Subject: drone for washing facades

Hello,

We build crop-spraying drones and sell them through farm machinery dealers. The dealers now ask for a machine for their winter trade: a six-rotor drone that washes facades with water from our ground pump, up to 100 m high. We expect to sell 200 a year.

The pump gives 10 L/min at up to 207 bar. Its hose ends in an M22 × 1.5 hand nut with a 14 mm spigot, and hangs on the aircraft with up to 18 kg. Our nozzles have a 1/4 inch quick plug, and the heaviest weighs 0.5 kg. The operator must aim the jet from the ground, from 5° above level to 30° below, and see what it hits, also in shade.

It should fly on the packs our dealers stock: 51.8 V, 28 Ah, 10 kg, a case of 170 × 104 mm, 291 mm tall with its slightly wider cap, and a latch pocket in one side. We need 9 minutes a pack with the full hose on, and a change of pack without tools.

Two people load it into a van, so it may weigh 45 kg with its pack. Packed, with the battery out, it must fit in 1.4 × 1.2 × 0.8 m. Getting it ready must need no tools. Crews rope off a small area, so in flight it may span 3.3 m, turning rotors included. It works in its own spray, with detergent in the water.

Dealers can sell it at about €15,000 without pump and pack. That leaves us €7,000 for parts and labour. We have a small machine shop and an assembly bench, but no money for large moulds and nobody who can laminate composites.

Please send us a proposal.

Kind regards,
Product manager

---

**What hose and jet ask of the aircraft**

I aim at 37.5 kg with the pack. The hose makes that 55.5 kg, or 544 N, so each rotor lifts 91 N in a hover. Water at 207 bar leaves at about 203 m/s; 0.167 kg/s of it pushes back with 34 N, and I design for 37 N. The aircraft leans 4° to hold that (37/544). At 4,000 rpm a rotor that gives 91 N at 2,900 rpm gives 91 × (4,000/2,900)² = 173 N. I size the arms for 215 N, to cover gusts, and the battery's seat for a 4 g landing.

**Six rotors inside 3.3 m**

The end motors stand 2,010 mm apart, and side motors diagonally opposite each other 2,056 mm. With 894 mm propellers the greatest span is 2,950 mm. Neighbouring end and side rotors are 1,006 mm apart, which leaves 112 mm between tips. A 1 m propeller would leave 6 mm. Six discs have 3.77 m²; ideal hover power is 4.2 kW, and I reckon with 6.0 kW at the shafts and 6.9 kW from the pack.

**Two hubs round an open battery bay**

One central hub 400 mm across would leave side arms 0.83 m long, with 178 N m at their roots. I use two hubs, joined by two box rails 300 mm apart. The longest arm is then 656 mm from root to rotor and loads its root with 215 × 0.656 = 141 N m. The pack drops between the rails from above.

Each hub is two 3 mm plates of 7075 with 44.45 mm blocks between them. The moment becomes 3.2 kN in each plate, or 1.6 kN on each of a block's two 4 mm pins. With all rotors at 215 N and the weight taken in the middle, each rail bends with 221 N m there. Its weakest place is a 16 mm cable hole in the left rail's underside: 187 N m gives 74 MPa before the local peak at the hole's edge.

**Arms that fold past each other**

Arms that fold down would need 704 mm below a hinge that is 565 mm above the floor. So they fold sideways, on vertical pins. Front and rear side arms must then lie side by side. The front root blocks are 164 mm long and the rear ones 100 mm, which puts the folded tubes 63 mm apart. A pod reaches 30 mm from its axis and the neighbour's tube 20 mm, so 13 mm stays free. The end arms fold across the body, one to each side. Fixed propellers would stick out far beyond them, so the blades hinge too.

A hook opposite the hinge pin would hold at mid-height, only 25 mm from the edge of the joint, and thrust would load hook and pin with 5.5 kN. A threaded sleeve round the whole joint is better: it presses the faces together and bridges them. If it took all 137 N m alone, its thinnest ring would see 35 MPa. It opens by hand. An O-ring drags on the tube against working loose, but is no sure lock.

The tubes are bought carbon, 40 × 37 mm. At its root a tube alone would see 78 MPa (131 N m over 1,683 mm³). In aluminium the six would weigh 0.7 kg more.

**Motors and blades**

A hover takes 3.3 N m a rotor. The direct-drive motor is rated at 4 N m, with 10 N m peak. Full speed takes 6.3 N m, so it is for short bursts. We buy stator, winding and magnet ring, and turn base, bell and shaft ourselves.

A blade pulls an estimated 3.7 kN at 4,000 rpm. Its eye is an unbroken ring round a metal bush: 11 mm of plastic in all, 13.5 mm high, gives 25 MPa. A bridge plate holds the upper end of each blade's screw, which would otherwise be a cantilever.

**Aiming the jet**

The lance sits under the body between two cheeks. Its jet passes through the tilt axis, so recoil gives no torque. Weight does: the 0.5 kg nozzle at 263 mm gives 1.3 N m, and pipe and coupler about 0.35 N m. A standard waterproof servo holds about 1.4 N m for long, which is too little on the axle itself. Gears of 20 and 40 teeth raise that to 2.8 N m. Two stop pins limit the tilt to 11° up and 35° down; at the top the jet passes about 15 mm under the front pod.

The lance turns on a hollow stainless pin, sealed by two O-rings, that also brings the water. Its narrowest port, 4 mm, passes the flow at 13 m/s, a dynamic pressure of 0.9 bar. The thinnest pipe, 9.5 mm with a 1.2 mm wall, has a hoop stress of 73 MPa at 207 bar.

A short bought hose brings the coupling out below the mount, where a hand nut has room. The hanging hose pulls on an eye bolt 22 mm behind the middle, so 180 N gives only 4 N m about the middle. A bought camera on its own tilt servo, with two lamps, looks at the wall.

**Current in the wet**

A hover draws 6,900/51.8 = 133 A. Full speed draws an estimated 367 A, so plug and terminals are 400 A parts. A 35 mm² pair enters the left rail from below and feeds a board in the rear hub; a 25 mm² pair in the right rail feeds the front one. Each arm has one power pair and one signal pair, led through the hollow fold joint. The hubs sit under hoods, with a gap round each lower plate. Foam closes their inner ends, the terminals wear boots, and the boards are varnished once they are soldered, with sockets and studs masked. The compass stands 30 mm up, in the corner furthest from the power wires.

**Processes for 200 a year**

The cost aim and the shop rule out a moulded composite body. The frame is sawn box tube, extruded blocks, routed plate, bent sheet and bent leg tube. The same plates serve both hubs. Moulds are kept for slim or small pieces needed in number: 1,200 blades of each hand, 430 mm long, the lamp lenses and the clamp halves of the landing gear. The hoods are vacuum formed over one male tool. Servo, camera, radio, speed controllers and flight electronics are bought.

**Assembly and service**

The hubs are built first, then plugged onto the rails, and the battery cage is lowered in. Legs, crossbars and the two tubes for the lance follow. Each motor pod is finished on the bench, goes onto its arm, and the arm is bonded and screwed into its block. Then come camera, upper plates, electronics, the lance mount (pressure tested first), hoods, propellers and pack. Four screws release a hood, and eight release the lance mount from its tubes.

**Check against the brief**

- Hose of 18 kg: met by calculation, the blades' thrust is to be tested. Full-speed thrust is 1,038 N against 544 N. Continuous reserve is smaller, 4 N m against 3.3, or 3.5 at 40.5 kg. A bought wire-mesh hose grip, rated for 50 kg, comes in the box; its snap hook goes into the eye bolt, so that the coupling carries no hose. Its size follows the pump hose's outside diameter.
- 207 bar and 10 L/min: the pipes see 73 MPa at most, and annealed 304 yields at about 205; seals and brazed joints are to be tested.
- 100 m high: the head takes about 10 bar, hose friction more. Pressure at the nozzle and radio range are to be tested up there.
- M22 × 1.5 and quick plug: met, with a 14 mm seat and a 1/4 inch coupler.
- Aim: met downward, 35° from the body against 30°; not yet sure upward. Upward, the body's 11° less the 4° lean leaves 7° with the full hose. Near the ground little hose hangs, the lean grows to 5.7° (37/368) and 11 − 5.7 = 5.3° is left; a stop at 10° would leave 4.3° and just miss. The stop pin's screws have 0.2 mm of play, at 30 mm reach 0.4°, which can use up the margin: the pin needs fitted holes. At the upper stop the jet passes only about 15 mm under the front pod. The pod's front is 0.6 m beyond the nozzle, so a jet that spreads upward by 1.4° (15/600) would hit it; each nozzle must be tried at that stop. Fan and rotary jets spread more, so for them the lance must sit lower or further forward, to be worked out before release. Seal drag on the servo is to be tested.
- View in shade: to be tested.
- 9 minutes: 6.9 kW for 0.15 h is 1,035 Wh (1,120 at 40.5 kg) of the pack's 1,450. To be tested in flight.
- Pack change and unfolding without tools: met, with a spring latch, a hand plug and six sleeves.
- Dealers' pack: the guides leave 1 mm on each side of the 170 × 104 mm case. The latch pocket's height, the plug and a peak of 367 A are assumed; the buyer must confirm them.
- 45 kg: met. The aim is 37.5 kg; parts and wiring may come to an estimated 40.5 kg, which is still inside. To be confirmed on the scales.
- Span: met, 2,950 mm across the diagonal.
- Packed size: 1,214 of 1,400 mm wide and 699 of 800 mm high, met; about 1,080 of 1,200 mm long, to be tested.
- Own spray: to be tested. The hubs are shielded from splashes, not sealed. The motor bearings must be ordered sealed (6001-2RS). The buyer must name the detergent: alkaline ones attack anodising and can crack the polycarbonate lenses.
- €7,000: not costed; quotes are needed before release. Stock sections, shared plates, few moulds and a hobby-class servo serve it.

Weak spots: the blades need a pull and overspeed test before any flight. Full speed overloads motors and wiring if it is held for more than about a minute. The flight controller must be set to end it after 30 s and then to hold total thrust to what 4 N m gives, 544 × 4/3.3 = 659 N, which still carries the full hose. The lock sleeve has no catch besides its O-ring, so a sure lock is missed: each sleeve needs a spring catch that snaps in once it is tight and opens by hand. Its place has to be worked out, clear of the hoods and of the end arms, which fold onto their neighbours' roots, and so has its grip at whatever angle a sleeve comes tight. Only the hinge pin's friction holds a folded arm, so four hook-and-loop straps come in the box: one on each side ties the side arms to the rail, and one ties each end arm to the root it lies on. The nozzle sits almost 1 m behind the front propeller's tip, so the jet loses that much reach.

**Still missing from the model below**

- Holding up release: the sleeve catches, fitted holes for the upper stop pin, and room under the front pod for jets that spread.

design.py (build123d, millimetres) builds the pieces and their assembly, and ends with product, the parts list, where each made piece names the folder of its shop programs. Its other words: bodies: what moves as one, the first standing still; joins: how the copies of a body hold; joints: a tree, each at 0 in the pose drawn; stops: copies that meet at the end of a range; couples: gears, screws, belts and cables; order: each copy with the way it comes from, and how far; show: about six seconds of the product at work; carries: the load of its use; yearly: how many are made in a year; spec: the ratings, loads, sizes and flows of such a product; drives: what moves each axis; tools: tool points with their payload; balances: it walks, flies, swims or balances; harnesses: wires and cables with their ends, holds and runs, cut to length. Part 1 of 4:

FILE: design.py
"""Facade cleaning hexacopter: two hubs on two rails, six folding arms, a tilting lance fed by a hose."""
import functools
import math

from build123d import *


# ---- Layout: the nose points to -y
ARM_Z = 565  # height of the arm axes
END_MOTOR_Y = 1005
SIDE_MOTOR = (884, 525)
SWEEP = 10  # side arms, away from the middle
END_REACH, FRONT_REACH, REAR_REACH = 543, 592, 656  # root block's face to rotor axis
END_FOLD, SIDE_FOLD = 95, 100  # an end arm comes to lie on its neighbour's root fitting
BLADE_ANGLES = (11, 58, 122, 12, 69, 54)  # rotors 1 to 6, anticlockwise from the nose

# ---- Threads and standard parts
PITCH = {3: 0.5, 4: 0.7, 5: 0.8, 6: 1, 8: 1.25}
CLEAR = {3: 3.4, 4: 4.5, 5: 5.5, 6: 6.6}
CAP_HEAD = {3: (5.5, 3, 2.5), 4: (7, 4, 3), 5: (8.5, 5, 4), 6: (10, 6, 5)}  # ISO 4762: across, high, key
BUTTON_HEAD = {3: (5.7, 1.65, 2), 4: (7.6, 2.2, 2.5), 5: (9.5, 2.75, 3), 6: (10.5, 3.3, 4)}  # ISO 7380
LOCK_NUT = {3: (5.5, 2.4, 4), 4: (7, 3.2, 5), 5: (8, 4.7, 6.2), 6: (10, 5.2, 7), 8: (13, 6, 8)}  # ISO 10511, M8 ISO 7042: flats, hexagon, height
G14, G14_PITCH, G14_CORE = 13.157, 1.337, 11.8  # ISO 228 G1/4
LEAD_IN = 0.5
PIN_GRIP = 0.04  # a coiled spring pin is 0.3 over its hole when free, and is drawn this much over

# ---- Hubs, about the arm axes' height, +y outward
BLOCK = 44.45  # square of the root blocks, height of the rails
BLOCK_CORE, BLOCK_BORE, BLOCK_BORE_DEPTH = 37.2, 38, 40
BLOCK_SHORT = 100
BLOCK_LONG = BLOCK_SHORT + REAR_REACH - FRONT_REACH
BLOCK_ROWS = (-17.5, 17.5)
BLOCK_SCREWS = [(x, y) for x in (-10, -90) for y in BLOCK_ROWS]
BLOCK_PINS = [(-82, y) for y in BLOCK_ROWS]
SHEAR_PIN = (4, 10)  # locates a block on the plates and carries the arms' moment, 1.6 kN a pin at most
BLOCK_THREAD = 8
SPIGOT_SCREWS = (-7, -20)
BLANK_X, BLANK_D, BLANK_PRESS = -45, 8, 0.08  # a long block's unused mast seat: a plug and four screws
BLANK_SCREWS = [(BLANK_X + x, y) for x in (-13, 13) for y in BLOCK_ROWS]
ANTENNA_X, ANTENNA_LENGTH = -54, 105
PLATE = 3
PLATE_BREAK = 0.3  # chamfer on both faces of the hub plates and the mount base, cut but not drawn
DECK = BLOCK / 2 + PLATE
PLATE_EDGE, PLATE_NOSE = 247, 458
PLATE_WINDOW = (0, 308, 110, 86)  # centre and size; the board's plugs are reached through it
LEAD_HOLE = (62, 400, 20)  # camera and servo leads: x, y, diameter
POST_D, POST_WAIST, POST_FLATS, POST_SCREW_Z, POST_THREAD = 15, 10, 11, -4, 9
PDB_SIZE, PDB_Y, PDB_STAND = (176, 60, 3.2), 288, 8
PDB_HOLES = [(side * x, y) for side in (-1, 1) for x, y in ((83, -25), (83, 25), (21, 0))]
PDB_TERMINALS = [(x, y) for x in (-68, 68) for y in (19, -9)]  # plus and minus in, plus and minus on
PDB_ARM_X = (-42, 0, 42)
TERMINAL_BLOCK, TERMINAL_STUD, TERMINAL_PINS, CABLE_LUG = (18, 18, 7), (8, 14), (3.6, 3.6, 5, 5), 1.2
TERMINAL_WASHER, BOOT_WALL, BOOT_HOOD = (8.4, 18, 2), 1.3, (22, 14, 19)  # hood over the lug: reach, width, height
TIE_MOUNT, TIE_PLACE = (19, 4.6), (88, 374, 25)  # size and height; x, y, heading
TIE_HOLE, BLOCK_TIE = 4, (-86, 5)  # a cable tie passes two holes in a block's side: x, and half their distance

# ---- Covers
COVER_WALL, COVER_DRAFT, COVER_EDGE = 1.8, 3, 5
COVER_RIM = -24
COVER_PLAN = [(84, 467, 40), (122, 453, 30), (240, 365, 18), (177, 276, 30), (175, 236, 13), (134, 236, 14), (104, 257, 30)]  # x, y, corner radius
COVER_ROWS = [(225, 140, 88, 103, -8), (345, 121, 81, 99, 24), (475, 90, 53, 61, -30)]  # y, crease x and z, crown z, flank z at COVER_SPAN
COVER_SPAN, COVER_CREASE = 260, 6
COVER_PANEL = (140, 43, 0.7)  # sunk nose panel: width, top, depth; routed shallow, since the form has no undercuts
COVER_GAP, COVER_BAY = 2.5, 169.5  # round the arms; half the notch over the rails
COVER_SEAL, COVER_SEAL_Y, COVER_SQUEEZE = (272, 15, 3), 257, 1  # foam tape under the cover's inboard wall

# ---- Rails, battery bay
RAIL_X, RAIL_W, RAIL_WALL, RAIL_END = 150, 31.75, 2, 245
RAIL_IN = RAIL_X - RAIL_W / 2
RAIL_BOLT_Z = 15.5
TONGUE_LENGTH, TONGUE_LEAD, CORNER_LENGTH = 62, 1, 50
TONGUE_PLAY = (0.3, 0.7)  # in the rail's raw bore: across, and in height
TONGUE_HOLE = 4.8  # ISO 273 coarse for M4, so that the leg socket's screws can draw the tongue onto the rail's floor
TUNNEL, TUNNEL_R, TUNNEL_END = 23, 8.5, 12
CORNER_SCREWS = [(2, 11), (2, 26), (2, 41)]
CORNER_PINS = [(-8, 11), (-8, 41)]
CORNER_TIES, CORNER_TIE_Z = (9, 24), 7  # pairs of holes for the ties of the supply and the throttle cable
MEMBER_T, MEMBER_R, MEMBER_H, MEMBER_TAB, MEMBER_BOLT = 2.28, 2.5, 44, 23, 16
MEMBER_SLOTS = [(-58, 54, 14), (0, 26, 9), (58, 54, 14)]
SPLASH_WALL = (2 * RAIL_IN, 6, BLOCK)  # closed-cell foam shuts each hub behind its cross member
BAY_Y = 107  # rear face of the middle cross member
CAGE_X, CAGE_T, CAGE_R, CAGE_FLOOR, CAGE_TOP = 100, 3.04, 4, 350, 586  # inner faces
CAGE_Y = (BAY_Y + RAIL_END - MEMBER_T) / 2
CAGE_LENGTH = RAIL_END - MEMBER_T - BAY_Y
CAGE_WEB = CAGE_LENGTH - 2 * (CAGE_R + CAGE_T) - 4
CAGE_TAB = (124, 42)  # its end, its height
CAGE_BOLTS = [(117, ARM_Z - 7), (117, ARM_Z + 7)]
CAGE_WINDOWS = [(415, 74), (512, 58)]  # middle, height
CAGE_WINDOW_W, CAGE_CORNER = 90, 6
CAGE_FLOOR_WINDOW = (40, 64, 76)  # middle, length, width
CAGE_LAP = (356, 365, 374)  # foot of the sides, bolts, top of the tray
LATCH_D, LATCH_NOSE, LATCH_TRAVEL = 10, 17, 8  # index plunger M10 x 1
LATCH_POCKET, LATCH_RAMP = (8.5, 10, 8), 30  # in the pack: depth, width, height; the ramp at its foot pushes the pin back
GUIDE_Z, GUIDE_EDGES, GUIDE_LENGTH, GUIDE_LIP, GUIDE_SCREW = (468, 562), (-11, 18), 122, 8, 36
FUNNEL, FUNNEL_ANGLE = 6, 30  # lead-in of a guide's face and lips
BATTERY, BATTERY_CAP, BATTERY_PLAY = (170, 104, 232), (176, 110, 59), 1
HANDLE = (140, 31, 24)
PLUG_Y, PLUG_OUT, PLUG_SIZE, PLUG_SCREW, PLUG_PINS = 150, 20, (22, 46), 29, 20
PLUG_HEIGHT, SOCKET_HEIGHT, PLUG_BOOT, PLUG_CONTACT = 30, 44, 21, 12
LEAD_OUTLET = Pos(5 - BATTERY_CAP[0] / 2, PLUG_Y - CAGE_Y, BATTERY_CAP[2] - 5) * Rot(0, -40, 0) * Pos(0, 0, 14)  # mouths of the leads' boots
CRUSH_TUBE, RIVET_NUT, LATCH_SHIM = (4.2, 6, 30), (5, 0.8), (10.1, 16, 0.5)
RAIL_GROMMET_Y, RAIL_GROMMET = (104, 128), (16, 13, 20)  # one for each main lead: hole, bore, flange

# ---- Fold joint, +x along the arm from the root block's face
TUBE_D, TUBE_BORE = 40, 37
WIRE_BORE = 26
LOCK_D, LOCK_PITCH, LOCK_THREAD, LOCK_TRAVEL = 52, 3, 11, 31.5  # square thread
LOCK_GROOVE, LOCK_PHASE = 1.6, 0.3  # its groove: width, and where it crosses +y
BARREL_D, BUTT, BARREL_END, SPIGOT_END = 49.6, 21, 46, 128
PIN_Y, PIN_D, PIN_LENGTH, KNUCKLE_R, LUG_W, LUG_ROOM, KNUCKLE_ROOM = 17, 5, 30, 6, 20, 9.8, 7.8
SLEEVE_D, SLEEVE_RIB_D, SLEEVE_RIBS, SLEEVE_START, SLEEVE_NOSE, SLEEVE_END = 56, 59, 12, 1, 41, 55
SLEEVE_SEAT = BARREL_D + 0.1  # bridges the butt, and keeps both barrels in line
DRAG_GROOVE = (44, 48.5, 51.7)  # diameter, from, to: an O-ring 40 x 2.5 drags on the tube, so the sleeve stays tight
BAND_START, BAND_LENGTH, BAND_D, BAND_RING = SLEEVE_END + LOCK_TRAVEL, 40, 45, 11
BAND_SCREWS = (BAND_START + 5, BAND_START + BAND_LENGTH - 5)

# ---- Pod, about the point where the rotor axis meets the tube's, +x outward
POD_X, POD_W = (-86, 47), 60
CLAMP_X, CLAMP_D, CLAMP_BORE, FLANGE_Z = (-55, 47), 46, 40.1, (19, 23)
LUG_X, LUG_Z, PINCH_W, SLIT = (-36, 24), -38, 20, 3.2
PINCH_SCREWS, PINCH_Z = (-27, -7, 13), -31
LUG_NOTCHES, LUG_NOTCH_DEPTH = (-17, 3), 14
TUBE_END, TUBE_PIN_X = 8, -8
CLAMP_WINDOW = (22, 26, 24)  # middle, length, width
HOUSING_TOP, HOUSING_ROOF, HOUSING_ROOM, HOUSING_CORNER, HOUSING_THREAD = 48, 7, (127, 46), 3, 8
HOUSING_SCREWS = [(x, y) for x in (-78, -28, 26) for y in (-26.5, 26.5)]
FIN_X, FIN_TOP, FINS, FIN_T, FIN_PITCH = (-86, -58), 60, 8, 2, 6.5
PHASE_HOLE, PHASE_HOLE_D = (36, 12), 13.5
ESC_X, ESC_W = (-80, -6), 42
BEARING = (12, 28, 8)  # 6001
BEARING_Z, SHAFT_THREAD = (51, 59, 67), 13
BEARING_TOP = BEARING_Z[-1] + BEARING[2]
BEARING_SEAT = BEARING[1] - 0.02  # N7
WAVE_SPRING = (23.5, 27.7, 1)  # as fitted, 2.5 high when free: keeps the outer rings on their shoulder whatever their widths
PILOT_TOP = BEARING_Z[0] - WAVE_SPRING[2]
BASE_FLOOR, BASE_SCREW_R = 54, 22.5
STATOR_D, STATOR_BORE, STATOR_Z, SLOTS, POLES = 96, 62, (60.5, 76.5), 36, 42
MOTOR_D, RING_BORE, RING_Z = 104, 101, (56.5, 82)
RING_SEAT, RING_PRESS = 5, 0.08  # the bell's unbroken band in the magnet ring: pressed, with retaining compound
BELL_TOP, BELL_PILOT, VENTS, VENT_Z = 91, 16, 18, (83, 86.5)
VENT_D, VENT_CENTRES = 13.5, (46, 54.5)  # a vent is two arcs, cut from inside and from outside the rim
FAN_D, BELL_BOSS, BELL_UNDER = (38, 97), 17, 80  # hub and rim of the fan under the bell; boss on the bearings; underside of the hub
HUB_W, HUB_FLOOR, HUB_TOP, PIVOT = 28, 97, 106, 35
HUB_SCREWS = [(x, y) for x in (-11, 11) for y in (-8.5, 8.5)]
SHOULDER, BLADE_WASHER, BRIDGE_T, BRIDGE_HOLE = (8, 25), (8.4, 25, 1.5), 4.76, 8.1  # ISO 7379 8 x 25
SHOULDER_SINK, SPRING_PAIR = 2.5, 1.25  # the shoulder's seat in the hub; two disc springs, 1.8 high when free, press with 140 N
BLADE_ROOT = SHOULDER[1] - SHOULDER_SINK - SPRING_PAIR - 2 * BLADE_WASHER[2] - BRIDGE_T
BLADE_Z = HUB_TOP + BLADE_WASHER[2] + BLADE_ROOT / 2
BLADE_EYE, BLADE_BUSH = 33, (8.2, 22, 13)  # an unbroken ring round a metal bush takes the pull, 3.7 kN at 4000 rpm
BUSH_PRESS = 0.08  # the bush is so much larger than the eye, and lies captive between the washers
EYE_SHIFT = 0.7  # the ring is thickest behind the bush, and thinnest where the shank joins it
BLADE_HEEL = BLADE_EYE / 2 + EYE_SHIFT
BLADE_ROWS = [  # from the pivot: leading edge, chord, thickness, pitch angle, rise; thick enough not to flutter under 4500 rpm
    (3, 15.5, 31, 4.6, 0, 0), (24, 18, 36, 5.2, 3, 0), (45, 19, 43, 6, 16, 0), (75, 24, 60, 6, 20, 0), (110, 28, 74, 6, 17, 0), (150, 27, 70, 5.8, 14, -0.5),
    (210, 23, 59, 4.9, 11, -1), (280, 18, 47, 3.6, 8, -2), (345, 13, 36, 2.5, 7, -3), (390, 9, 28, 2, 6, -4), (412, 2, 16, 1.5, 6, -4.5)]
BLADE_EDGE, BLADE_GATE = 0.9, (4, 3)
BLADE_RANGE = (-138, 146)  # of an anticlockwise blade, until it meets the hub or its twin
LENS_D, LENS_LENGTH, LENS_SPIGOT, LENS_WALL, LENS_SCREW_X, LENS_HOLE = 45, 22, 10, 2.4, 41.5, 3.2
LAMP_BOARD = (34, 1.6)

# ---- Landing gear
LEG_D, LEG_WALL, LEG_R = 28.575, 1.5, 58
FOOT_D, FOOT_BORE, FOOT_Y, FOOT_LENGTH = 48, 28.7, 268, 106
LEG_Y, KNEE_Z = 215, 450
TOE = (259, 435, FOOT_D / 2)
HEEL_Y, ARCH = 175, (238, 115, 105)
SOCKET_D, SOCKET_BORE, SOCKET_LENGTH, SOCKET_FLANGE, SOCKET_SCREW, SOCKET_BOLT = 35, 28.8, 46, (62, 37, 6), 23.5, 30
BAR_D, BAR_WALL, BAR_R, BAR_Z, BAR_KNEE = 19.05, 1.5, 60, 227, 124
PAYLOAD_D, PAYLOAD_BORE, PAYLOAD_X = 18, 15, 28
TEE_WALL, TEE_GAP, TEE_RELIEF, PEG_HOLE = 3, 0.4, 0.15, 4.2
TEE_DRAFT = 3  # of a tee's three end faces, where the mould's halves shut on each other
LEG_TEE = (LEG_D, BAR_D, 30, 45, 33, 5)  # tube, stem, length, stem's reach, bolt's place, bolt
BAR_TEE = (BAR_D, PAYLOAD_D, 26, 31, 21, 4)

# ---- Lance mount
SADDLE_PAD, PAD_SQUEEZE = (12, 12, 1.5), 0.35
BASE_Z = BAR_Z + PAYLOAD_D / 2 + SADDLE_PAD[2] - PAD_SQUEEZE
BASE_W, BASE_Y, BASE_T = 92, (-295, 50), 3.04
BASE_TOP = BASE_Z + BASE_T
BASE_SLOTS = [(0, -45, 34, 100), (4, -220, 22, 40)]
BASE_SPARE = (39, -255, 5.5)  # a pair of unused holes: x, y, diameter
SADDLE, SADDLE_Y, SADDLE_SCREW = (31.75, 12.7, 25.4), (-285, 40), 12.5
SADDLE_TOP = BASE_Z - BAR_Z
SMALL_THREAD = 8  # depth of the mount's blind M3 holes
EYE_Y = 22  # anchor for the hose's strain relief
CHEEK_X = (-15.5, 31)  # inner faces
CHEEK = [(-262, BASE_TOP), (-266, 262), (-266, 362), (-250, 377), (-165, 372), (-70, 284), (-72, 262), (-104, BASE_TOP)]
ANGLE_BLOCK, ANGLE_Y = (CHEEK_X[1] - CHEEK_X[0], 12.7, 12.7), (-250, -190, -130)
ANGLE_SCREW = 6  # two screws from below, each side of the block's middle
LANCE_X, LANCE_Y, LANCE_Z = 6, -222, 347
LANCE_RANGE = (-11, 35)  # at its highest the jet passes 15 mm under the nose pod
LANCE_BODY, STOP_REACH = 25, (30, 46)  # the lance block, and how far along it the upper and the lower stop pin meet it
MODULE, PINION_TEETH, WHEEL_TEETH, GEAR_W, BACKLASH = 1.25, 20, 40, 6, 0.08
SERVO_Z = LANCE_Z - MODULE * (PINION_TEETH + WHEEL_TEETH) / 2
SERVO_CASE, SERVO_AXIS, SERVO_UP, SERVO_DOWN, SERVO_EARS, SERVO_HOLES = (40.4, 20), 10.1, 10, 26.7, (54.5, 2.5), (49.5, 10)  # standard servo
SPLINE = (5.9, 5.3, 25, 12, 15.4)  # 25T servo spline: tips, roots, teeth, from, to
SWIVEL_D, SWIVEL_HEAD, SWIVEL_W, PASSAGE = 12, 25, 18, 5
SEAL_X, SEAL_GROOVE = 6, (9.5, 2)  # for O-rings 9 x 1.5, 90 Shore
SWIVEL_HOLES = [(CHEEK_X[1], -2, z) for z in (-8, 8)]
SWIVEL_PORT, SWIVEL_THREAD, SWIVEL_SCREW_THREAD = 4, 9, 6.5
WHEEL_BORE, WHEEL_HUB_D, PINION_RECESS, SPLINE_PLAY = 12.2, 16, 9, 0.02
WHEEL_SCREWS = [(10.5, -4.5), (10.5, 4.5)]
NOSE, PIPE_D, PIPE_BORE, PIPE_LENGTH, PIPE_THREAD = 58, 14.287, 7.9, 166, 11  # medium-pressure tube 9/16 x 5/16
COUPLER_LENGTH, NOZZLE_CAP = 44, (27, 14)
FEED_D, FEED_WALL, FEED_R, FEED_SLOPE = 9.525, 1.2, 30, 33
FEED_RUN = (5, 45, 100, 172)  # along the slope: start, jog's start and end, end
FEED_X, FEED_SOCKET = 23, 9.6
INLET_D, INLET_PITCH, INLET_SEAT = 22, 1.5, (14, 13)  # pressure washer coupling M22 x 1.5, 14 mm spigot
INLET_LENGTH, INLET_SOCKET, INLET_BORE, INLET_COLLAR, INLET_RELIEF, INLET_NECK = 40, 9, 7, 12, (21, 25), 19.8
WHIP, WHIP_LENGTH, WHIP_NUT = (6.4, 13), 147, 27  # the short hose that brings the coupling out under the mount: bore, outside; from the inlet's mouth; flats
WHIP_NECK, WHIP_FERRULE, WHIP_END = 12, (16, 22), 24
SPACER_D, SPACER_RUN = 7.938, 140
SPACER_GROOVE = (5.6, 6)  # diameter, width: holds the feed pipe sideways

# ---- Supply, and currents in a hover at 55.5 kg: 91 N and 3.3 N m a rotor at 2900 rpm
VOLTS, ARM_AMPS, PHASE_AMPS, AUX_AMPS = 51.8, 22, 28, 1
TRUNK_AMPS = 3 * ARM_AMPS + AUX_AMPS
ARM_RATED, SERVO_STALL = 34, 5  # an arm at its rated 4 N m on a flat pack; the lance servo when blocked

# ---- Electronics on the front hub: x, y, and size
CONTROLLER = (0, 409, (72, 48, 20))
POWER_MODULE = (-114, 322, (36, 54, 16))
RECEIVER = (116, 322, (40, 54, 14))
REGULATOR = (73, 292, (26, 40, 14))
GNSS, GNSS_STAND = (126, 284, (50, 14)), (20, 30)  # the compass stands high, in the corner furthest from trunk and arm leads
SERVO_TIE, THROTTLE_TIE = (78, 366), (-31, 361)
CAMERA_Y, CAMERA_Z, CAMERA_SCREW, CAMERA_LAMP_X = 400, 471, 34, 37
CAMERA_RANGE, CAMERA_TIE = (-15, 90), (106, 374)

X, Y, Z = Vector(1, 0, 0), Vector(0, 1, 0), Vector(0, 0, 1)
UP = (Align.CENTER, Align.CENTER, Align.MIN)
DOWN = (Align.CENTER, Align.CENTER, Align.MAX)
CUT = Mode.SUBTRACT
SIDES = (-1, 1)


# ======================================================================== Features
def on(point, normal):
    """A place whose z points along normal."""
    return Plane(origin=point, z_dir=normal).location


def half_section(points, about="Z"):
    """Sketch of a turned piece from (radius, height) points."""
    with BuildSketch(Plane.XZ if about == "Z" else Plane.XY) as sketch:
        with BuildLine():
            Polyline([p if about == "Z" else p[::-1] for p in points], close=True)
        make_face()
    return sketch.sketch


def rounded_outline(corners, plane=Plane.XY):
    """Sketch through (x, y, corner radius) points."""
    with BuildSketch(plane) as sketch:
        with BuildLine():
            Polyline([c[:2] for c in corners], close=True)
        make_face()
        for x, y, radius in corners:
            if radius:
                fillet(sketch.vertices().sort_by_distance((x, y, 0))[0], radius)
    return sketch.sketch


def both_sides(half):
    return [*half, *[(-p[0], *p[1:]) for p in reversed(half)]]


def tapped(d, depth):
    """Blind tapped holes at the current places; the tap drill goes three pitches deeper."""
    Cylinder(d / 2, depth, align=DOWN, mode=CUT)
    Cylinder((d - PITCH[d]) / 2, depth + 3 * PITCH[d], align=DOWN, mode=CUT)


def drilled(d, length):
    """Holes through length, centred on the current places."""
    Cylinder(d / 2, length, mode=CUT)


def make_ring(bore, outside, length):
    with BuildPart() as ring:
        Cylinder(outside / 2, length, align=UP)
        Hole(bore / 2)
    return ring.part


def bent_tube(points, d, wall, radius):
    with BuildPart() as tube:
        with BuildLine() as path:
            FilletPolyline(points, radius=radius)
        with BuildSketch(Plane(origin=points[0], z_dir=Vector(points[1]) - Vector(points[0]))):
            Circle(d / 2)
            Circle(d / 2 - wall, mode=CUT)
        sweep(path=path.wire())
    return tube.part


# ======================================================================== Hubs and covers
HUB_ROOTS = [  # faces of short root blocks: left, middle, right
    Pos(-SIDE_MOTOR[0], SIDE_MOTOR[1]) * Rot(0, 0, 180 - SWEEP) * Pos(-REAR_REACH, 0),
    Pos(0, END_MOTOR_Y - END_REACH) * Rot(0, 0, 90),
    Pos(*SIDE_MOTOR) * Rot(0, 0, SWEEP) * Pos(-REAR_REACH, 0)]
LEAN = math.tan(math.radians(COVER_DRAFT))


def skirt_point(facet, share, side):
    """A point on the outside of the cover's skirt at screw height, and the level way out there."""
    a, b = (Vector(side * p[0], p[1]) for p in COVER_PLAN[facet:facet + 2])
    out = Z.cross(b - a).normalized() * side
    return a + (b - a) * share - out * LEAN * (POST_SCREW_Z - COVER_RIM) + Z * POST_SCREW_Z, out


SKIRT = [skirt_point(facet, share, side) for facet, share in ((0, 0.35), (2, 0.68)) for side in SIDES]
COVER_SCREWS = [on(point, out + Z * LEAN) for point, out in SKIRT]
POSTS = [Plane(origin=point - out * (COVER_WALL + POST_D / 2) - Z * POST_SCREW_Z, x_dir=out, z_dir=Z).location for point, out in SKIRT]
PLATE_SCREWS = [*[(root * Pos(p)).position for root in HUB_ROOTS for p in BLOCK_SCREWS],
                *[Vector(side * (RAIL_X + x), RAIL_END + y) for side in SIDES for x, y in CORNER_SCREWS],
                *[post.position for post in POSTS]]
PLATE_PINS = [*[(root * Pos(p)).position for root in HUB_ROOTS for p in BLOCK_PINS],
              *[Vector(side * (RAIL_X + x), RAIL_END + y) for side in SIDES for x, y in CORNER_PINS]]


def cover_plan(inset, z):
    """The cover's plan at height z, drawn in by inset."""
    plan, corners = both_sides(COVER_PLAN), []
    for k, (x, y, radius) in enumerate(plan):
        here = Vector(x, y)
        a, b = (here - Vector(plan[k - 1][:2])).normalized(), (Vector(plan[(k + 1) % len(plan)][:2]) - here).normalized()
        point = here + (a + b).cross(Z) * (inset / (1 + a.dot(b)))
        corners.append((point.X, point.Y, radius + math.copysign(1, a.cross(b).Z) * inset))
    return rounded_outline(corners, Plane.XY.offset(z))


def cover_roof(row, inset):
    """Section of the roof: a crown between two rounded creases, and a flank on each side."""
    y, crease_x, crease_z, crown_z, flank_z = row
    crease = Vector(crease_x - inset * 0.3, crease_z - inset)
    end = Vector(COVER_SPAN, flank_z - inset * math.hypot(1, (crease_z - flank_z) / (COVER_SPAN - crease_x)))
    crown, flank = Vector(crease_x, 2 * (crease_z - crown_z)).normalized(), (end - crease).normalized()
    half = [(crease - crown * COVER_CREASE, crown), (crease + flank * COVER_CREASE, flank), (end, flank)]
    points, ways = zip(*[(Vector(-p.X, p.Y), Vector(t.X, -t.Y)) for p, t in reversed(half)], (Vector(0, crown_z - inset), X), *half)
    run = (110, 110 + 2 * COVER_CREASE, 270)
    with BuildSketch(Plane.XZ.offset(-y)) as roof:
        with BuildLine():
            add(Edge.make_spline(points, ways, parameters=[*[-s for s in reversed(run)], 0, *run], scale=False))
            Polyline(both_sides([(end.X, end.Y), (COVER_SPAN, -80)]))
        make_face()
    return roof.sketch


@functools.cache
def cover_body(inset=0, rim=COVER_RIM):
    """The cover as a solid; with the wall as inset, the room under it."""
    with BuildPart() as body:
        extrude(cover_plan(inset + (rim - COVER_RIM) * LEAN, rim), COVER_ROWS[0][3] + 5 - rim, dir=Z)
        draft([face for face in body.faces() if abs(face.normal_at().Z) < 0.1], Plane.XY.offset(rim), COVER_DRAFT)
        loft([cover_roof(row, inset) for row in COVER_ROWS], mode=Mode.INTERSECT)
        fillet(next(face for face in body.faces() if face.normal_at().Z > 0.3).edges(), COVER_EDGE - inset)
    return body.part


def cover_notches():
    """What is cut from the skirt over the rails and over each side arm."""
    over_rails = Solid.make_box(2 * COVER_BAY, 56, 60, Plane((-COVER_BAY, RAIL_END - 28, DECK + COVER_SEAL[2] - COVER_SQUEEZE - 60)))
    over_arm = Solid.make_box(120, BLOCK + 2 * COVER_GAP, 60, Plane((-110, -BLOCK / 2 - COVER_GAP, DECK + COVER_GAP - 60)))
    return [over_rails, *[root * over_arm for root in HUB_ROOTS[::2]]]


def cover_nose():
    """What is cut from the nose: the notch for the middle arm's sleeve, and the sunk panel."""
    nose = Plane(origin=(0, COVER_PLAN[0][1], COVER_RIM), x_dir=-X, z_dir=Y + Z * LEAN)
    width, top, depth = COVER_PANEL
    with BuildPart() as notch:
        with BuildSketch(nose):
            SlotCenterToCenter(-2 * COVER_RIM, SLEEVE_RIB_D + 2 * COVER_GAP, rotation=90)
        extrude(amount=5, both=True)
    with BuildPart() as panel:
        with BuildSketch(nose):
            RectangleRounded(width, 2 * (top - COVER_RIM), 8)
        extrude(amount=depth, both=True)
    return [notch.part, panel.part]


def make_cover():
    with BuildPart() as cover:
        add(cover_body())
        add(cover_body(COVER_WALL, COVER_RIM - 2), mode=CUT)
        for opening in (*cover_notches(), *cover_nose()):
            add(opening, mode=CUT)
        with Locations(*COVER_SCREWS):
            drilled(CLEAR[4], 10)
    return cover.part


def hub_plate():
    """Outline and holes common to the upper and the lower plate."""
    finger = [(HUB_ROOTS[2] * Pos(x, y * BLOCK / 2)).position for x, y in ((-82, 1), (0, 1), (0, -1), (-42, -1))]
    side = RAIL_X + RAIL_W / 2
    half = [(92, PLATE_NOSE, 12), (119, 448, 20), *[(p.X, p.Y, r) for p, r in zip(finger, (4, 2, 2, 4))], (230, 361, 12), (side, 270, 20), (side, PLATE_EDGE, 2)]
    with BuildPart() as plate:
        extrude(rounded_outline(both_sides(half)), PLATE, dir=Z)
        with Locations(*PLATE_SCREWS):
            drilled(CLEAR[4], 10)
        with Locations(*PLATE_PINS):
            drilled(SHEAR_PIN[0], 10)
        with Locations(LEAD_HOLE[:2]):
            drilled(LEAD_HOLE[2], 10)
    return plate.part


def make_lower_plate():
    with BuildPart() as plate:
        add(hub_plate())
        with Locations(*[(x, PDB_Y + y) for x, y in PDB_HOLES], *[(side * CAMERA_SCREW, CAMERA_Y) for side in SIDES]):
            drilled(CLEAR[3], 10)
    return plate.part


def make_upper_plate():
    with BuildPart() as plate:
        add(hub_plate())
        with BuildSketch():
            with Locations(PLATE_WINDOW[:2]):
                RectangleRounded(*PLATE_WINDOW[2:], 12)
        extrude(amount=PLATE, mode=CUT)
    return plate.part


def block_section():
    with BuildSketch(Plane.YZ) as section:
        RectangleRounded(BLOCK, BLOCK, 1.5)
        Circle(BLOCK_CORE / 2, mode=CUT)
    return section.sketch


def root_block(length):
    with BuildPart() as block:
        extrude(block_section(), -length)
        with Locations(on((0, 0, 0), X)):
            CounterSinkHole(BLOCK_BORE / 2, BLOCK_BORE / 2 + LEAD_IN, BLOCK_BORE_DEPTH, 90)
        with Locations(*[on((x + BLOCK_SHORT - length, y, side * BLOCK / 2), Z * side) for x, y in BLOCK_SCREWS for side in SIDES]):
            tapped(4, BLOCK_THREAD)
        with Locations(*[on((x + BLOCK_SHORT - length, y, side * BLOCK / 2), Z * side) for x, y in BLOCK_PINS for side in SIDES]):
            Cylinder(SHEAR_PIN[0] / 2, BLOCK_THREAD, align=DOWN, mode=CUT)
        with Locations(*[on((x, 0, 0), Y) for x in SPIGOT_SCREWS]):
            drilled(4.2, 2 * BLOCK)
    return block.part


def make_short_root_block():
    with BuildPart() as block:
        add(root_block(BLOCK_SHORT))
        with Locations(*[on((BLOCK_TIE[0], BLOCK / 2, side * BLOCK_TIE[1]), Y) for side in SIDES]):
            drilled(TIE_HOLE, 16)
    return block.part


def make_long_root_block():
    with BuildPart() as block:
        add(root_block(BLOCK_LONG))
        with Locations((ANTENNA_X, 0, -BLOCK / 2)):  # M6 for the antenna's stud
            drilled(6, 12)
        with Locations((BLANK_X, 0, BLOCK / 2)):
            drilled(BLANK_D, 12)
        with Locations(*[(x, y, BLOCK / 2) for x, y in BLANK_SCREWS]):
            tapped(3, BLOCK_THREAD)
    return block.part


def make_corner_block():
    """Joins hub, rail and leg. Its tongue points to -y; the cables leave its tunnel toward -x."""
    with BuildPart() as block:
        with Locations((0, CORNER_LENGTH / 2)):
            Box(RAIL_W, CORNER_LENGTH, BLOCK)
        with Locations((0, -TONGUE_LENGTH / 2)):
            Box(RAIL_W - 2 * RAIL_WALL - TONGUE_PLAY[0], TONGUE_LENGTH, BLOCK - 2 * RAIL_WALL - TONGUE_PLAY[1])
        chamfer(block.edges().group_by(Axis.Y)[0], TONGUE_LEAD)
        with BuildSketch(Plane.XZ.offset(-TUNNEL_END)):
            RectangleRounded(TUNNEL, TUNNEL, TUNNEL_R)
        extrude(amount=TUNNEL_END + TONGUE_LENGTH, mode=CUT)
        chamfer(block.faces().sort_by(Axis.Y)[0].inner_wires()[0].edges(), LEAD_IN)
        with BuildSketch(Plane.YZ.offset(TUNNEL / 2 + 1)):
            with Locations((CORNER_LENGTH + 3, 0)):
                RectangleRounded(2 * CORNER_LENGTH, TUNNEL + 3, 7)
        extrude(amount=-RAIL_W, mode=CUT)
        with Locations(*CORNER_SCREWS):
            drilled(4, 2 * BLOCK)
        with Locations(*CORNER_PINS):
            drilled(SHEAR_PIN[0], 2 * BLOCK)
        with Locations(*[on((RAIL_W / 2, y, side * CORNER_TIE_Z), X) for y in CORNER_TIES for side in SIDES]):
            drilled(TIE_HOLE, 10)
        with Locations(*[(0, LEG_Y - RAIL_END + side * SOCKET_SCREW) for side in SIDES]):
            drilled(5, 2 * BLOCK)
        with Locations(*[on((0, -MEMBER_BOLT, side * RAIL_BOLT_Z), X) for side in SIDES]):
            drilled(TONGUE_HOLE, 2 * RAIL_W)
    return block.part


POST_COLLAR = (POST_SCREW_Z - 6, POST_SCREW_Z + 6)
POST_PROFILE = [(0, -BLOCK / 2), (POST_WAIST / 2, -BLOCK / 2), (POST_WAIST / 2, POST_COLLAR[0]), (POST_D / 2 + 6 * LEAN, POST_COLLAR[0]),
                (POST_D / 2 - 6 * LEAN, POST_COLLAR[1]), (POST_WAIST / 2, POST_COLLAR[1] + 4), (POST_WAIST / 2, BLOCK / 2), (0, BLOCK / 2)]


def make_cover_post():
    """Spaces the hub plates; its collar leans like the skirt that is screwed to it, and two flats aim its cross thread."""
    with BuildPart() as post:
        revolve(half_section(POST_PROFILE), Axis.Z)
        Box(2 * POST_D, POST_FLATS, 2 * BLOCK, mode=Mode.INTERSECT)
        with Locations(*[on((0, 0, side * BLOCK / 2), Z * side) for side in SIDES]):
            tapped(4, POST_THREAD)
        with Locations(on((POST_D / 2 + COVER_WALL, 0, POST_SCREW_Z), X + Z * LEAN)):
            drilled(4, 3 * POST_D)
    return post.part


def make_distribution_board():
    with BuildPart() as board:
        with BuildSketch():
            Rectangle(*PDB_SIZE[:2])
            with Locations(*PDB_HOLES):
                Circle(1.6, mode=CUT)
            with Locations(*PDB_TERMINALS), GridLocations(*TERMINAL_PINS):
                Circle(1.85 / 2, mode=CUT)
        extrude(amount=PDB_SIZE[2])
    return board.part


# ======================================================================== Rails and battery bay
RAIL_BOLTS = [(y, side * RAIL_BOLT_Z) for y in (MEMBER_BOLT - RAIL_END, RAIL_END - MEMBER_BOLT) for side in SIDES]
BAY_BOLTS = [(BAY_Y - MEMBER_BOLT, side * RAIL_BOLT_Z) for side in SIDES]  # where the rail is hollow


def drilled_rail(outward):
    with BuildPart() as rail:
        with BuildSketch(Plane.XZ):
            Rectangle(RAIL_W, BLOCK)
            Rectangle(RAIL_W - 2 * RAIL_WALL, BLOCK - 2 * RAIL_WALL, mode=CUT)
        extrude(amount=RAIL_END, both=True)
        with Locations(*[on((0, y, z), X) for y, z in (*RAIL_BOLTS, *BAY_BOLTS)]):
            drilled(4.2, 2 * RAIL_W)
        with Locations(*[on((outward * RAIL_W / 2, y, z), X) for y, z in BAY_BOLTS]):
            drilled(CRUSH_TUBE[1] + 0.1, 10)
        with Locations(*[(0, end * LEG_Y + side * SOCKET_SCREW, -BLOCK / 2) for end in SIDES for side in SIDES]):
            drilled(CLEAR[5], 10)
    return rail.part


def make_right_rail():
    return drilled_rail(1)


def make_left_rail():
    """Also carries the battery socket and lets its leads in."""
    with BuildPart() as rail:
        add(drilled_rail(-1))
        with Locations(*[(0, y, -BLOCK / 2) for y in RAIL_GROMMET_Y]):
            drilled(RAIL_GROMMET[0], 10)
        with Locations(*[on((-RAIL_W / 2, PLUG_Y + side * PLUG_SCREW, 0), X) for side in SIDES]):
            drilled(RIVET_NUT[0], 10)
    return rail.part


def make_cross_member():
    """The web's outer face lies on y = 0, the tabs point to -y."""
    outer = [(RAIL_IN, 0, MEMBER_R + MEMBER_T), (RAIL_IN, -MEMBER_TAB, 0), (RAIL_IN - MEMBER_T, -MEMBER_TAB, 0), (RAIL_IN - MEMBER_T, -MEMBER_T, MEMBER_R)]
    with BuildPart() as member:
        extrude(rounded_outline(both_sides(outer)), MEMBER_H / 2, both=True)
        with BuildSketch(Plane.XZ):
            for x, length, height in MEMBER_SLOTS:
                with Locations((x, 0)):
                    SlotOverall(length, height)
            with Locations(*[(side * x, z - ARM_Z) for x, z in CAGE_BOLTS for side in SIDES]):
                Circle(CLEAR[4] / 2)
        extrude(amount=MEMBER_T, mode=CUT)
        with Locations(*[on((0, -MEMBER_BOLT, side * RAIL_BOLT_Z), X) for side in SIDES]):
            drilled(CLEAR[4], 2 * RAIL_X)
    return member.part


def make_cage_side():
    """A sheet with two windows; the tabs at its top are bolted to the cross members."""
    out, end = CAGE_X + CAGE_T, CAGE_LENGTH / 2
    tab = [(CAGE_X, end, CAGE_R + CAGE_T), (CAGE_TAB[0], end, 0), (CAGE_TAB[0], end - CAGE_T, 0), (out, end - CAGE_T, CAGE_R)]
    with BuildPart() as wall:
        with Locations((CAGE_X + CAGE_T / 2, 0, CAGE_TOP)):
            Box(CAGE_T, CAGE_WEB, CAGE_TOP - CAGE_LAP[0], align=DOWN)
        extrude(rounded_outline([*tab, *[(x, -y, r) for x, y, r in reversed(tab)]], Plane.XY.offset(CAGE_TOP)), CAGE_TAB[1], dir=-Z)
        with BuildSketch(Plane.YZ):
            for z, height in CAGE_WINDOWS:
                with Locations((0, z)):
                    RectangleRounded(CAGE_WINDOW_W, height, CAGE_CORNER)
            with Locations(*[(side * GUIDE_SCREW, z) for z in (*GUIDE_Z, CAGE_LAP[1]) for side in SIDES]):
                Circle(CLEAR[4] / 2)
            with Locations((0, GUIDE_Z[0])):  # latch
                Circle(LATCH_D / 2 + 0.25)
        extrude(amount=out, mode=CUT)
        with Locations(*[on((x, 0, z), Y) for x, z in CAGE_BOLTS]):
            drilled(CLEAR[4], 2 * CAGE_LENGTH)
    return wall.part


def make_cage_tray():
    inner = CAGE_X - CAGE_T
    half = [(CAGE_X, CAGE_FLOOR - CAGE_T, CAGE_R + CAGE_T), (CAGE_X, CAGE_LAP[2], 0), (inner, CAGE_LAP[2], 0), (inner, CAGE_FLOOR, CAGE_R)]
    with BuildPart() as tray:
        extrude(rounded_outline(both_sides(half), Plane.XZ), CAGE_WEB / 2, both=True)
        with BuildSketch(Plane.XY.offset(CAGE_FLOOR)):
            with GridLocations(2 * CAGE_FLOOR_WINDOW[0], 0, 2, 1):
                RectangleRounded(*CAGE_FLOOR_WINDOW[1:], CAGE_CORNER)
        extrude(amount=-CAGE_T, mode=CUT)
        with Locations(*[on((0, side * GUIDE_SCREW, CAGE_LAP[1]), X) for side in SIDES]):
            drilled(CLEAR[4], 3 * CAGE_X)
    return tray.part


GUIDE_T, GUIDE_GAP = CAGE_X - BATTERY[0] / 2 - BATTERY_PLAY, BATTERY[1] + 2 * BATTERY_PLAY


def make_battery_guide():
    """Its back lies on z = 0 and +y is up; the two lips hold the battery fore and aft."""
    low, high = GUIDE_EDGES
    with BuildPart() as guide:
        with Locations((0, (low + high) / 2)):
            Box(GUIDE_LENGTH, high - low, GUIDE_T + GUIDE_LIP, align=UP)
            with Locations((0, 0, GUIDE_T)):
                Box(GUIDE_GAP, high - low, GUIDE_LIP, align=UP, mode=CUT)
        for y, flare in ((high - FUNNEL / math.tan(math.radians(FUNNEL_ANGLE)), 0), (high, FUNNEL)):
            with BuildSketch(Plane.XZ.offset(-y)):
                with Locations((0, GUIDE_T + GUIDE_LIP)):
                    RectangleRounded(GUIDE_GAP + 2 * flare, 2 * (GUIDE_LIP + flare), flare + 0.2)
        loft(ruled=True, mode=CUT)
        with GridLocations(2 * GUIDE_SCREW, 0, 2, 1):
            drilled(4, 50)
        drilled(LATCH_D, 50)
    return guide.part


def make_battery():
    side, (depth, width, height) = BATTERY[0] / 2, LATCH_POCKET
    with BuildPart() as case:
        with BuildSketch():
            RectangleRounded(*BATTERY[:2], 8)
            with GridLocations(8, BATTERY[1], 18, 2):  # cooling flutes
                Rectangle(3, 2, mode=CUT)
        extrude(amount=BATTERY[2])
        with Locations((side, 0, GUIDE_Z[0] - CAGE_FLOOR)):
            Box(2 * depth, width, height, mode=CUT)
        with BuildSketch(Plane.XZ):
            Polygon((side - depth, 0), (side, 0), (side, LATCH_RAMP), align=None)
        extrude(amount=width / 2, both=True, mode=CUT)
    return case.part


def make_battery_cap():
    width, depth, height = BATTERY_CAP
    span, rise, grip = HANDLE
    with BuildPart() as cap:
        Box(width, depth, height, align=UP)
        chamfer(cap.edges().filter_by(Axis.Z), 6)
        chamfer(cap.edges().group_by(Axis.Z)[-1], 2.5)
        with BuildSketch(Plane.XY.offset(22)):  # seam
            Rectangle(width + 2, depth + 2)
            RectangleRounded(width - 2, depth - 2, 11, mode=CUT)
        extrude(amount=1.2, mode=CUT)
        with Locations((0, 0, 6)):
            with GridLocations(width - 34, depth, 2, 2):  # corner buffers
                Box(18, 4, 26, align=UP)
        with Locations((0, 0, height)):  # well for the hand
            Box(span - 36, depth - 34, 8, align=DOWN, mode=CUT)
            with GridLocations(width / 2, depth, 2, 2):  # notches in the top edge
                Box(18, 8, 7, align=DOWN, mode=CUT)
        with BuildSketch(Plane.YZ.offset(width / 2)):  # oval recess under the handle's end
            with Locations((0, height - 17)):
                SlotOverall(28, 17)
        extrude(amount=-1.5, mode=CUT)
        with BuildSketch(Plane.XZ):
            with BuildLine():
                outer = ThreePointArc((-span / 2, height - 1), (0, height + rise), (span / 2, height - 1))
                inner = ThreePointArc((13 - span / 2, height - 1), (0, height + rise - 8), (span / 2 - 13, height - 1))
                Line(outer @ 0, inner @ 0)
                Line(outer @ 1, inner @ 1)
            make_face()
        extrude(amount=grip / 2, both=True)
        with Locations(LEAD_OUTLET), GridLocations(0, PLUG_PINS, 1, 2):
            Cylinder(7, 14, align=DOWN)
        with Locations((30, 9 - depth / 2, height)):  # button and charge lamps
            Cylinder(5, 2)
            with Locations((-30, 0)), GridLocations(9, 0, 4, 1):
                Cylinder(2, 1)
    return cap.part


def plug_boot(z, toward):
    """The tapered boot in which the leads leave a plug or socket."""
    with BuildPart() as boot:
        with BuildSketch(Plane.XY.offset(z)):
            RectangleRounded(PLUG_SIZE[0] - 2, PLUG_SIZE[1] - 4, 8)
        extrude(amount=toward * PLUG_BOOT, taper=8)
    return boot.part


def make_battery_socket():
    """Its flange lies on x = 0, its mouth on z = 0."""
    thick, wide = PLUG_SIZE
    with BuildPart() as socket:
        Box(PLUG_OUT + thick / 2, wide, SOCKET_HEIGHT, align=(Align.MAX, Align.CENTER, Align.MAX))
        fillet(socket.edges().filter_by(Axis.Z).group_by(Axis.X)[0], 6)
        with BuildSketch(Plane.YZ):
            with Locations((0, -25)):
                RectangleRounded(2 * PLUG_SCREW + 10, 22, 4)
                with GridLocations(2 * PLUG_SCREW, 0, 2, 1):
                    Circle(CLEAR[3] / 2, mode=CUT)
        extrude(amount=-3.5)
        add(Pos(-PLUG_OUT, 0) * plug_boot(-SOCKET_HEIGHT, -1))
        with Locations((-PLUG_OUT, 0)), GridLocations(0, PLUG_PINS, 1, 2):
            Cylinder(PLUG_CONTACT / 2, 25, align=DOWN, mode=CUT)
    return socket.part


def make_battery_plug():
    thick, wide = PLUG_SIZE
    with BuildPart() as plug:
        with BuildSketch():
            RectangleRounded(thick, wide, 6)
        extrude(amount=PLUG_HEIGHT)
        add(plug_boot(PLUG_HEIGHT, 1))
        for z in (8, 14, 20):  # grip ribs
            with BuildSketch(Plane.XY.offset(z)):
                RectangleRounded(thick + 2, wide + 2, 7)
            extrude(amount=2.5)
        with GridLocations(0, PLUG_PINS, 1, 2):
            Cylinder(PLUG_CONTACT / 2, 24, align=DOWN)
    return plug.part


def make_latch_body():
    with BuildPart() as body:
        Cylinder(LATCH_D / 2, LATCH_NOSE, align=DOWN)
        chamfer(body.edges().group_by(Axis.Z)[0], 0.6)
        with BuildSketch():
            RegularPolygon(6.5, 6, major_radius=False)
        extrude(amount=6)
        drilled(5.06, 60)
    return body.part


def make_latch_pin():
    tip = -LATCH_NOSE - LATCH_TRAVEL
    with BuildPart() as pin:
        revolve(half_section([(0, tip), (1.7, tip), (2.5, tip + 0.8), (2.5, 6.3), (6.5, 6.3), (6.5, 13), (10.5, 18), (10.5, 22), (6, 26.3), (0, 26.3)]), Axis.Z)
    return pin.part


# ======================================================================== Fold joint and arm
ROOT_SPIGOT, ARM_SPIGOT = BLOCK_BORE / 2 - 0.03, TUBE_BORE / 2 - 0.08  # radii, less their bond lines
ROOT_PROFILE = [(WIRE_BORE / 2, -36), (WIRE_BORE / 2 + 2, -38), (ROOT_SPIGOT - 1, -38), (ROOT_SPIGOT, -37), (ROOT_SPIGOT, 0), (BARREL_D / 2, 0), (LOCK_D / 2, 1.2),
                (LOCK_D / 2, LOCK_THREAD - 1.2), (BARREL_D / 2, LOCK_THREAD), (BARREL_D / 2, BUTT + KNUCKLE_R), (WIRE_BORE / 2, BUTT + KNUCKLE_R)]
ARM_PROFILE = [(WIRE_BORE / 2, BUTT - KNUCKLE_R), (BARREL_D / 2, BUTT - KNUCKLE_R), (BARREL_D / 2, BARREL_END - 1), (BARREL_D / 2 - 1, BARREL_END), (ARM_SPIGOT, BARREL_END),
               (ARM_SPIGOT, SPIGOT_END - 1), (ARM_SPIGOT - 1, SPIGOT_END), (WIRE_BORE / 2 + 2, SPIGOT_END), (WIRE_BORE / 2, SPIGOT_END - 2)]
SLEEVE_BORE, SLEEVE_ROOT, SLEEVE_RELIEF = BARREL_D + 0.4, LOCK_D + 0.5, (12, 17)
SLEEVE_PROFILE = [(SLEEVE_BORE / 2, SLEEVE_START + 1.5), (SLEEVE_BORE / 2 + 1.5, SLEEVE_START), (SLEEVE_D / 2 + 0.5, SLEEVE_START), (SLEEVE_RIB_D / 2 + 0.5, SLEEVE_START + 1.5),
                  (SLEEVE_RIB_D / 2 + 0.5, SLEEVE_NOSE), (SLEEVE_D / 2 - 0.5, 50), (24, SLEEVE_END), (TUBE_D / 2 + 0.8, SLEEVE_END), (TUBE_D / 2 + 0.3, SLEEVE_END - LEAD_IN),
                  (TUBE_D / 2 + 0.3, DRAG_GROOVE[2]), (DRAG_GROOVE[0] / 2, DRAG_GROOVE[2]), (DRAG_GROOVE[0] / 2, DRAG_GROOVE[1]), (TUBE_D / 2 + 0.3, DRAG_GROOVE[1]),
                  (TUBE_D / 2 + 0.3, BARREL_END), (SLEEVE_SEAT / 2, BARREL_END), (SLEEVE_SEAT / 2, SLEEVE_RELIEF[1] + LEAD_IN), (SLEEVE_BORE / 2, SLEEVE_RELIEF[1]),
                  (SLEEVE_ROOT / 2, SLEEVE_RELIEF[1]), (SLEEVE_ROOT / 2, SLEEVE_RELIEF[0]), (SLEEVE_BORE / 2, SLEEVE_RELIEF[0])]
BAND_PROFILE = [(r, BAND_START + x) for r, x in (
    (TUBE_D / 2 + 0.05, LEAD_IN), (TUBE_D / 2 + 0.55, 0), (BAND_D / 2 - 0.5, 0), (BAND_D / 2, 0.5), (BAND_D / 2, BAND_RING), (BAND_D / 2 - 1, BAND_RING),
    (BAND_D / 2 - 1, BAND_LENGTH - BAND_RING), (BAND_D / 2, BAND_LENGTH - BAND_RING), (BAND_D / 2, BAND_LENGTH), (TUBE_D / 2 + 0.05, BAND_LENGTH))]


def cut_lock_thread(inner, outer, start):
    """Cuts the square thread's groove between two diameters, one turn at a time."""
    radius = (inner + outer) / 4
    with BuildPart() as turn:
        with BuildSketch():
            with Locations((0, radius)):
                Rectangle(LOCK_GROOVE, (outer - inner) / 2)
        sweep(path=Plane.YZ * Edge.make_helix(LOCK_PITCH, LOCK_PITCH, radius), is_frenet=True)
    for k in range(-2, 4):
        add(Pos(start + k * LOCK_PITCH, 0) * turn.part, mode=CUT)


def knuckle_relief(way):
    """What is milled off a fitting beyond its butt face, toward way along x: all but the knuckle."""
    with BuildSketch() as relief:
        with Locations((BUTT + way * 10, 0)):
            Rectangle(20, 2 * LOCK_D)
        with Locations((BUTT, PIN_Y)):
            Circle(KNUCKLE_R, mode=CUT)
    return relief.sketch

def make_root_fitting():
    """Spigot, male thread and the two outer knuckles of the hinge."""
    with BuildPart() as fitting:
        revolve(half_section(ROOT_PROFILE, "X").rotate(Axis.X, 90), Axis.X)
        cut_lock_thread(BARREL_D + 0.1, LOCK_D + 1, LOCK_PHASE)
        extrude(knuckle_relief(1), LOCK_D, both=True, mode=CUT)
        with Locations((BUTT, PIN_Y)):
            Box(2 * LUG_ROOM, 20, LUG_W + 0.2, mode=CUT)
            drilled(PIN_D, 2 * LOCK_D)
        with Locations(*[on((x, 0, 0), Y) for x in SPIGOT_SCREWS]):
            drilled(4, LOCK_D)
    return fitting.part


def knuckle_rooms():
    with BuildSketch(Plane.YZ.offset(BUTT)) as rooms:
        with Locations(*[(PIN_Y + 2, side * (LUG_W / 2 + 12)) for side in SIDES]):
            RectangleRounded(22, 24, 3.5)
    return rooms.sketch


def make_arm_fitting():
    """The middle knuckle, the shoulder that the sleeve pulls on, and the spigot in the tube."""
    with BuildPart() as fitting:
        revolve(half_section(ARM_PROFILE, "X"), Axis.X)
        extrude(knuckle_relief(-1), LOCK_D, both=True, mode=CUT)
        extrude(knuckle_rooms(), KNUCKLE_ROOM, both=True, mode=CUT)
        with Locations((BUTT, PIN_Y)):
            drilled(PIN_D, 2 * LOCK_D)
        with Locations(*[on((x, 0, 0), Y) for x in BAND_SCREWS]):
            drilled(4, LOCK_D)
    return fitting.part


def sleeve_section():
    with BuildSketch(Plane.YZ) as section:
        with PolarLocations(SLEEVE_D / 2, SLEEVE_RIBS, 180 / SLEEVE_RIBS):
            Rectangle(6, 6)
        Circle(SLEEVE_D / 2)
        Circle(SLEEVE_RIB_D / 2, mode=Mode.INTERSECT)
        Circle(TUBE_D / 2 - 1, mode=CUT)
    return section.sketch


def make_lock_sleeve():
    with BuildPart() as sleeve:
        extrude(sleeve_section(), SLEEVE_END + 1)
        revolve(half_section(SLEEVE_PROFILE, "X").rotate(Axis.X, 90), Axis.X, mode=Mode.INTERSECT)
        cut_lock_thread(SLEEVE_BORE - 1, SLEEVE_ROOT - 0.1, LOCK_PHASE + LOCK_PITCH / 2)
    return sleeve.part


def make_arm_band():
    with BuildPart() as band:
        revolve(half_section(BAND_PROFILE, "X"), Axis.X)
        with Locations(*[on((x, 0, 0), Y) for x in BAND_SCREWS]):
            drilled(4.2, LOCK_D)
    return band.part


def make_arm_tube(reach):
    bore, end = TUBE_BORE / 2, reach + TUBE_END
    with BuildPart() as tube:
        revolve(half_section([(bore, BARREL_END + LEAD_IN), (bore + LEAD_IN, BARREL_END), (TUBE_D / 2, BARREL_END), (TUBE_D / 2, end - LEAD_IN), (TUBE_D / 2 - LEAD_IN, end), (bore, end)], "X"), Axis.X)
        with Locations(*[on((x, 0, 0), Y) for x in BAND_SCREWS]):
            drilled(4.1, LOCK_D)
        with Locations(on((reach + TUBE_PIN_X, 0, 0), Y)):
            drilled(3.1, LOCK_D)
    return tube.part


# ======================================================================== Pod
POD_MID, POD_LENGTH = sum(POD_X) / 2, POD_X[1] - POD_X[0]
ROOM_TOP = HOUSING_TOP - HOUSING_ROOF
BASE_SCREWS = [Vector(BASE_SCREW_R, 0).rotate(Axis.Z, 45 + 90 * k) for k in range(4)]


def clamp_section():
    with BuildSketch(Plane.YZ.offset(POD_X[0])) as section:
        Circle(CLAMP_D / 2)
        with Locations((0, FLANGE_Z[0])):
            Rectangle(POD_W, 10, align=(Align.CENTER, Align.MIN))
        with Locations((0, FLANGE_Z[1])):
            Rectangle(POD_W, 10, align=(Align.CENTER, Align.MIN), mode=CUT)
        Rectangle(PINCH_W, -LUG_Z, align=(Align.CENTER, Align.MAX))
        Circle(CLAMP_BORE / 2, mode=CUT)
    return section.sketch


def make_pod_clamp():
    """A slit ring with pinch lugs below and a flange above, which is the housing's floor."""
    belly, far = -CLAMP_D / 2, 120
    with BuildPart() as clamp:
        extrude(clamp_section(), POD_LENGTH)
        with BuildSketch(Plane.XZ):
            Polygon((-far, FLANGE_Z[0]), (CLAMP_X[0], FLANGE_Z[0]), (CLAMP_X[0], belly), (LUG_X[0] + LUG_Z - belly, belly), (LUG_X[0], LUG_Z),
                    (LUG_X[1], LUG_Z), (LUG_X[1], belly), (far, belly), (far, far), (-far, far), align=None)
        extrude(amount=POD_W, both=True, mode=Mode.INTERSECT)
        Box(2 * far, SLIT, 50, align=DOWN, mode=CUT)
        with Locations(*[(x, 0, LUG_Z) for x in LUG_NOTCHES]):
            Box(SLIT, PINCH_W, LUG_NOTCH_DEPTH, align=UP, mode=CUT)
        with BuildSketch():
            with Locations((CLAMP_WINDOW[0], 0)):
                RectangleRounded(*CLAMP_WINDOW[1:], 5)
        extrude(amount=FLANGE_Z[1], mode=CUT)
        with Locations(*[(x, y, FLANGE_Z[1]) for x, y in HOUSING_SCREWS]):
            drilled(CLEAR[3], 12)
        with Locations(*[on((x, 0, PINCH_Z), Y) for x in PINCH_SCREWS]):
            drilled(4, PINCH_W)
            Cylinder(CLEAR[4] / 2, PINCH_W, align=UP, mode=CUT)
        with Locations(*[on((x, 0, 0), Y) for x in (TUBE_PIN_X, LENS_SCREW_X)]):
            drilled(3, POD_W)
    return clamp.part


def make_pod_housing():
    """Holds the speed controller under its roof, and the motor on a pilot that also seats the bearings' wave spring."""
    with BuildPart() as housing:
        with BuildSketch(Plane.XY.offset(FLANGE_Z[1])):
            with Locations((POD_MID, 0)):
                RectangleRounded(POD_LENGTH, POD_W, HOUSING_CORNER)
        extrude(amount=HOUSING_TOP - FLANGE_Z[1])
        with BuildSketch(Plane.XY.offset(FLANGE_Z[1])):
            with Locations((POD_MID, 0)):
                RectangleRounded(*HOUSING_ROOM, 6.5)
        extrude(amount=ROOM_TOP - FLANGE_Z[1], mode=CUT)
        with Locations((sum(FIN_X) / 2, 0, HOUSING_TOP)), GridLocations(0, FIN_PITCH, 1, FINS):
            Box(FIN_X[1] - FIN_X[0], FIN_T, FIN_TOP - HOUSING_TOP, align=UP)
        with BuildSketch(Plane.XY.offset(HOUSING_TOP)):
            Circle(BEARING[1] / 2 - 0.04)
            Circle(BEARING[1] / 2 - 2, mode=CUT)
        extrude(amount=PILOT_TOP - HOUSING_TOP)
        with BuildSketch(Plane.XY.offset(ROOM_TOP)):
            with Locations(PHASE_HOLE):
                Circle(PHASE_HOLE_D / 2)
            with Locations(*BASE_SCREWS):
                Circle(2)
        extrude(amount=HOUSING_ROOF, mode=CUT)
        with Locations(*[on((x, y, FLANGE_Z[1]), -Z) for x, y in HOUSING_SCREWS]):
            tapped(3, HOUSING_THREAD)
    return housing.part


STATOR_SEAT = STATOR_BORE / 2 - 0.03
BASE_PROFILE = [(BEARING_SEAT / 2, HOUSING_TOP + LEAD_IN), (BEARING_SEAT / 2 + LEAD_IN, HOUSING_TOP), (45, HOUSING_TOP), (51, BASE_FLOOR), (51, RING_Z[0] - 1), (33, RING_Z[0] - 1),
                (33, STATOR_Z[0]), (STATOR_SEAT, STATOR_Z[0]), (STATOR_SEAT, STATOR_Z[1]), (STATOR_SEAT - 1, STATOR_Z[1] + 1), (12.25, STATOR_Z[1] + 1),
                (12.25, BEARING_TOP), (BEARING_SEAT / 2, BEARING_TOP)]


def make_motor_base():
    with BuildPart() as base:
        revolve(half_section(BASE_PROFILE), Axis.Z)
        with BuildSketch(Plane.XY.offset(BASE_FLOOR)):  # between bearing tower and stator seat
            Circle(BASE_SCREW_R + 5.5)
            Circle(BASE_SCREW_R - 5.5, mode=CUT)
        extrude(amount=30, mode=CUT)
        with BuildSketch(Plane.XY.offset(HOUSING_TOP)):
            with Locations(*BASE_SCREWS):
                Circle(CLEAR[4] / 2)
            with Locations(PHASE_HOLE):
                Circle(PHASE_HOLE_D / 2)
        extrude(amount=30, mode=CUT)
    return base.part


def make_phase_bush():
    r, top = PHASE_HOLE_D / 2 - 0.1, RING_Z[0] - 1 - ROOM_TOP
    with BuildPart() as bush:
        revolve(half_section([(r - 0.8, 0), (r, -1), (r + 1.3, -1), (r + 1.3, 0), (r, 0), (r, top), (r - 0.8, top)]), Axis.Z)
    return bush.part


SHAFT_TOP = BELL_TOP - 3.5
SHAFT_PROFILE = [(0, BEARING_Z[0] - 2.2), (7.75, BEARING_Z[0] - 2.2), (7.75, BEARING_Z[0]), (BEARING[0] / 2, BEARING_Z[0]),
                 (BEARING[0] / 2, SHAFT_TOP - LEAD_IN), (BEARING[0] / 2 - LEAD_IN, SHAFT_TOP), (0, SHAFT_TOP)]
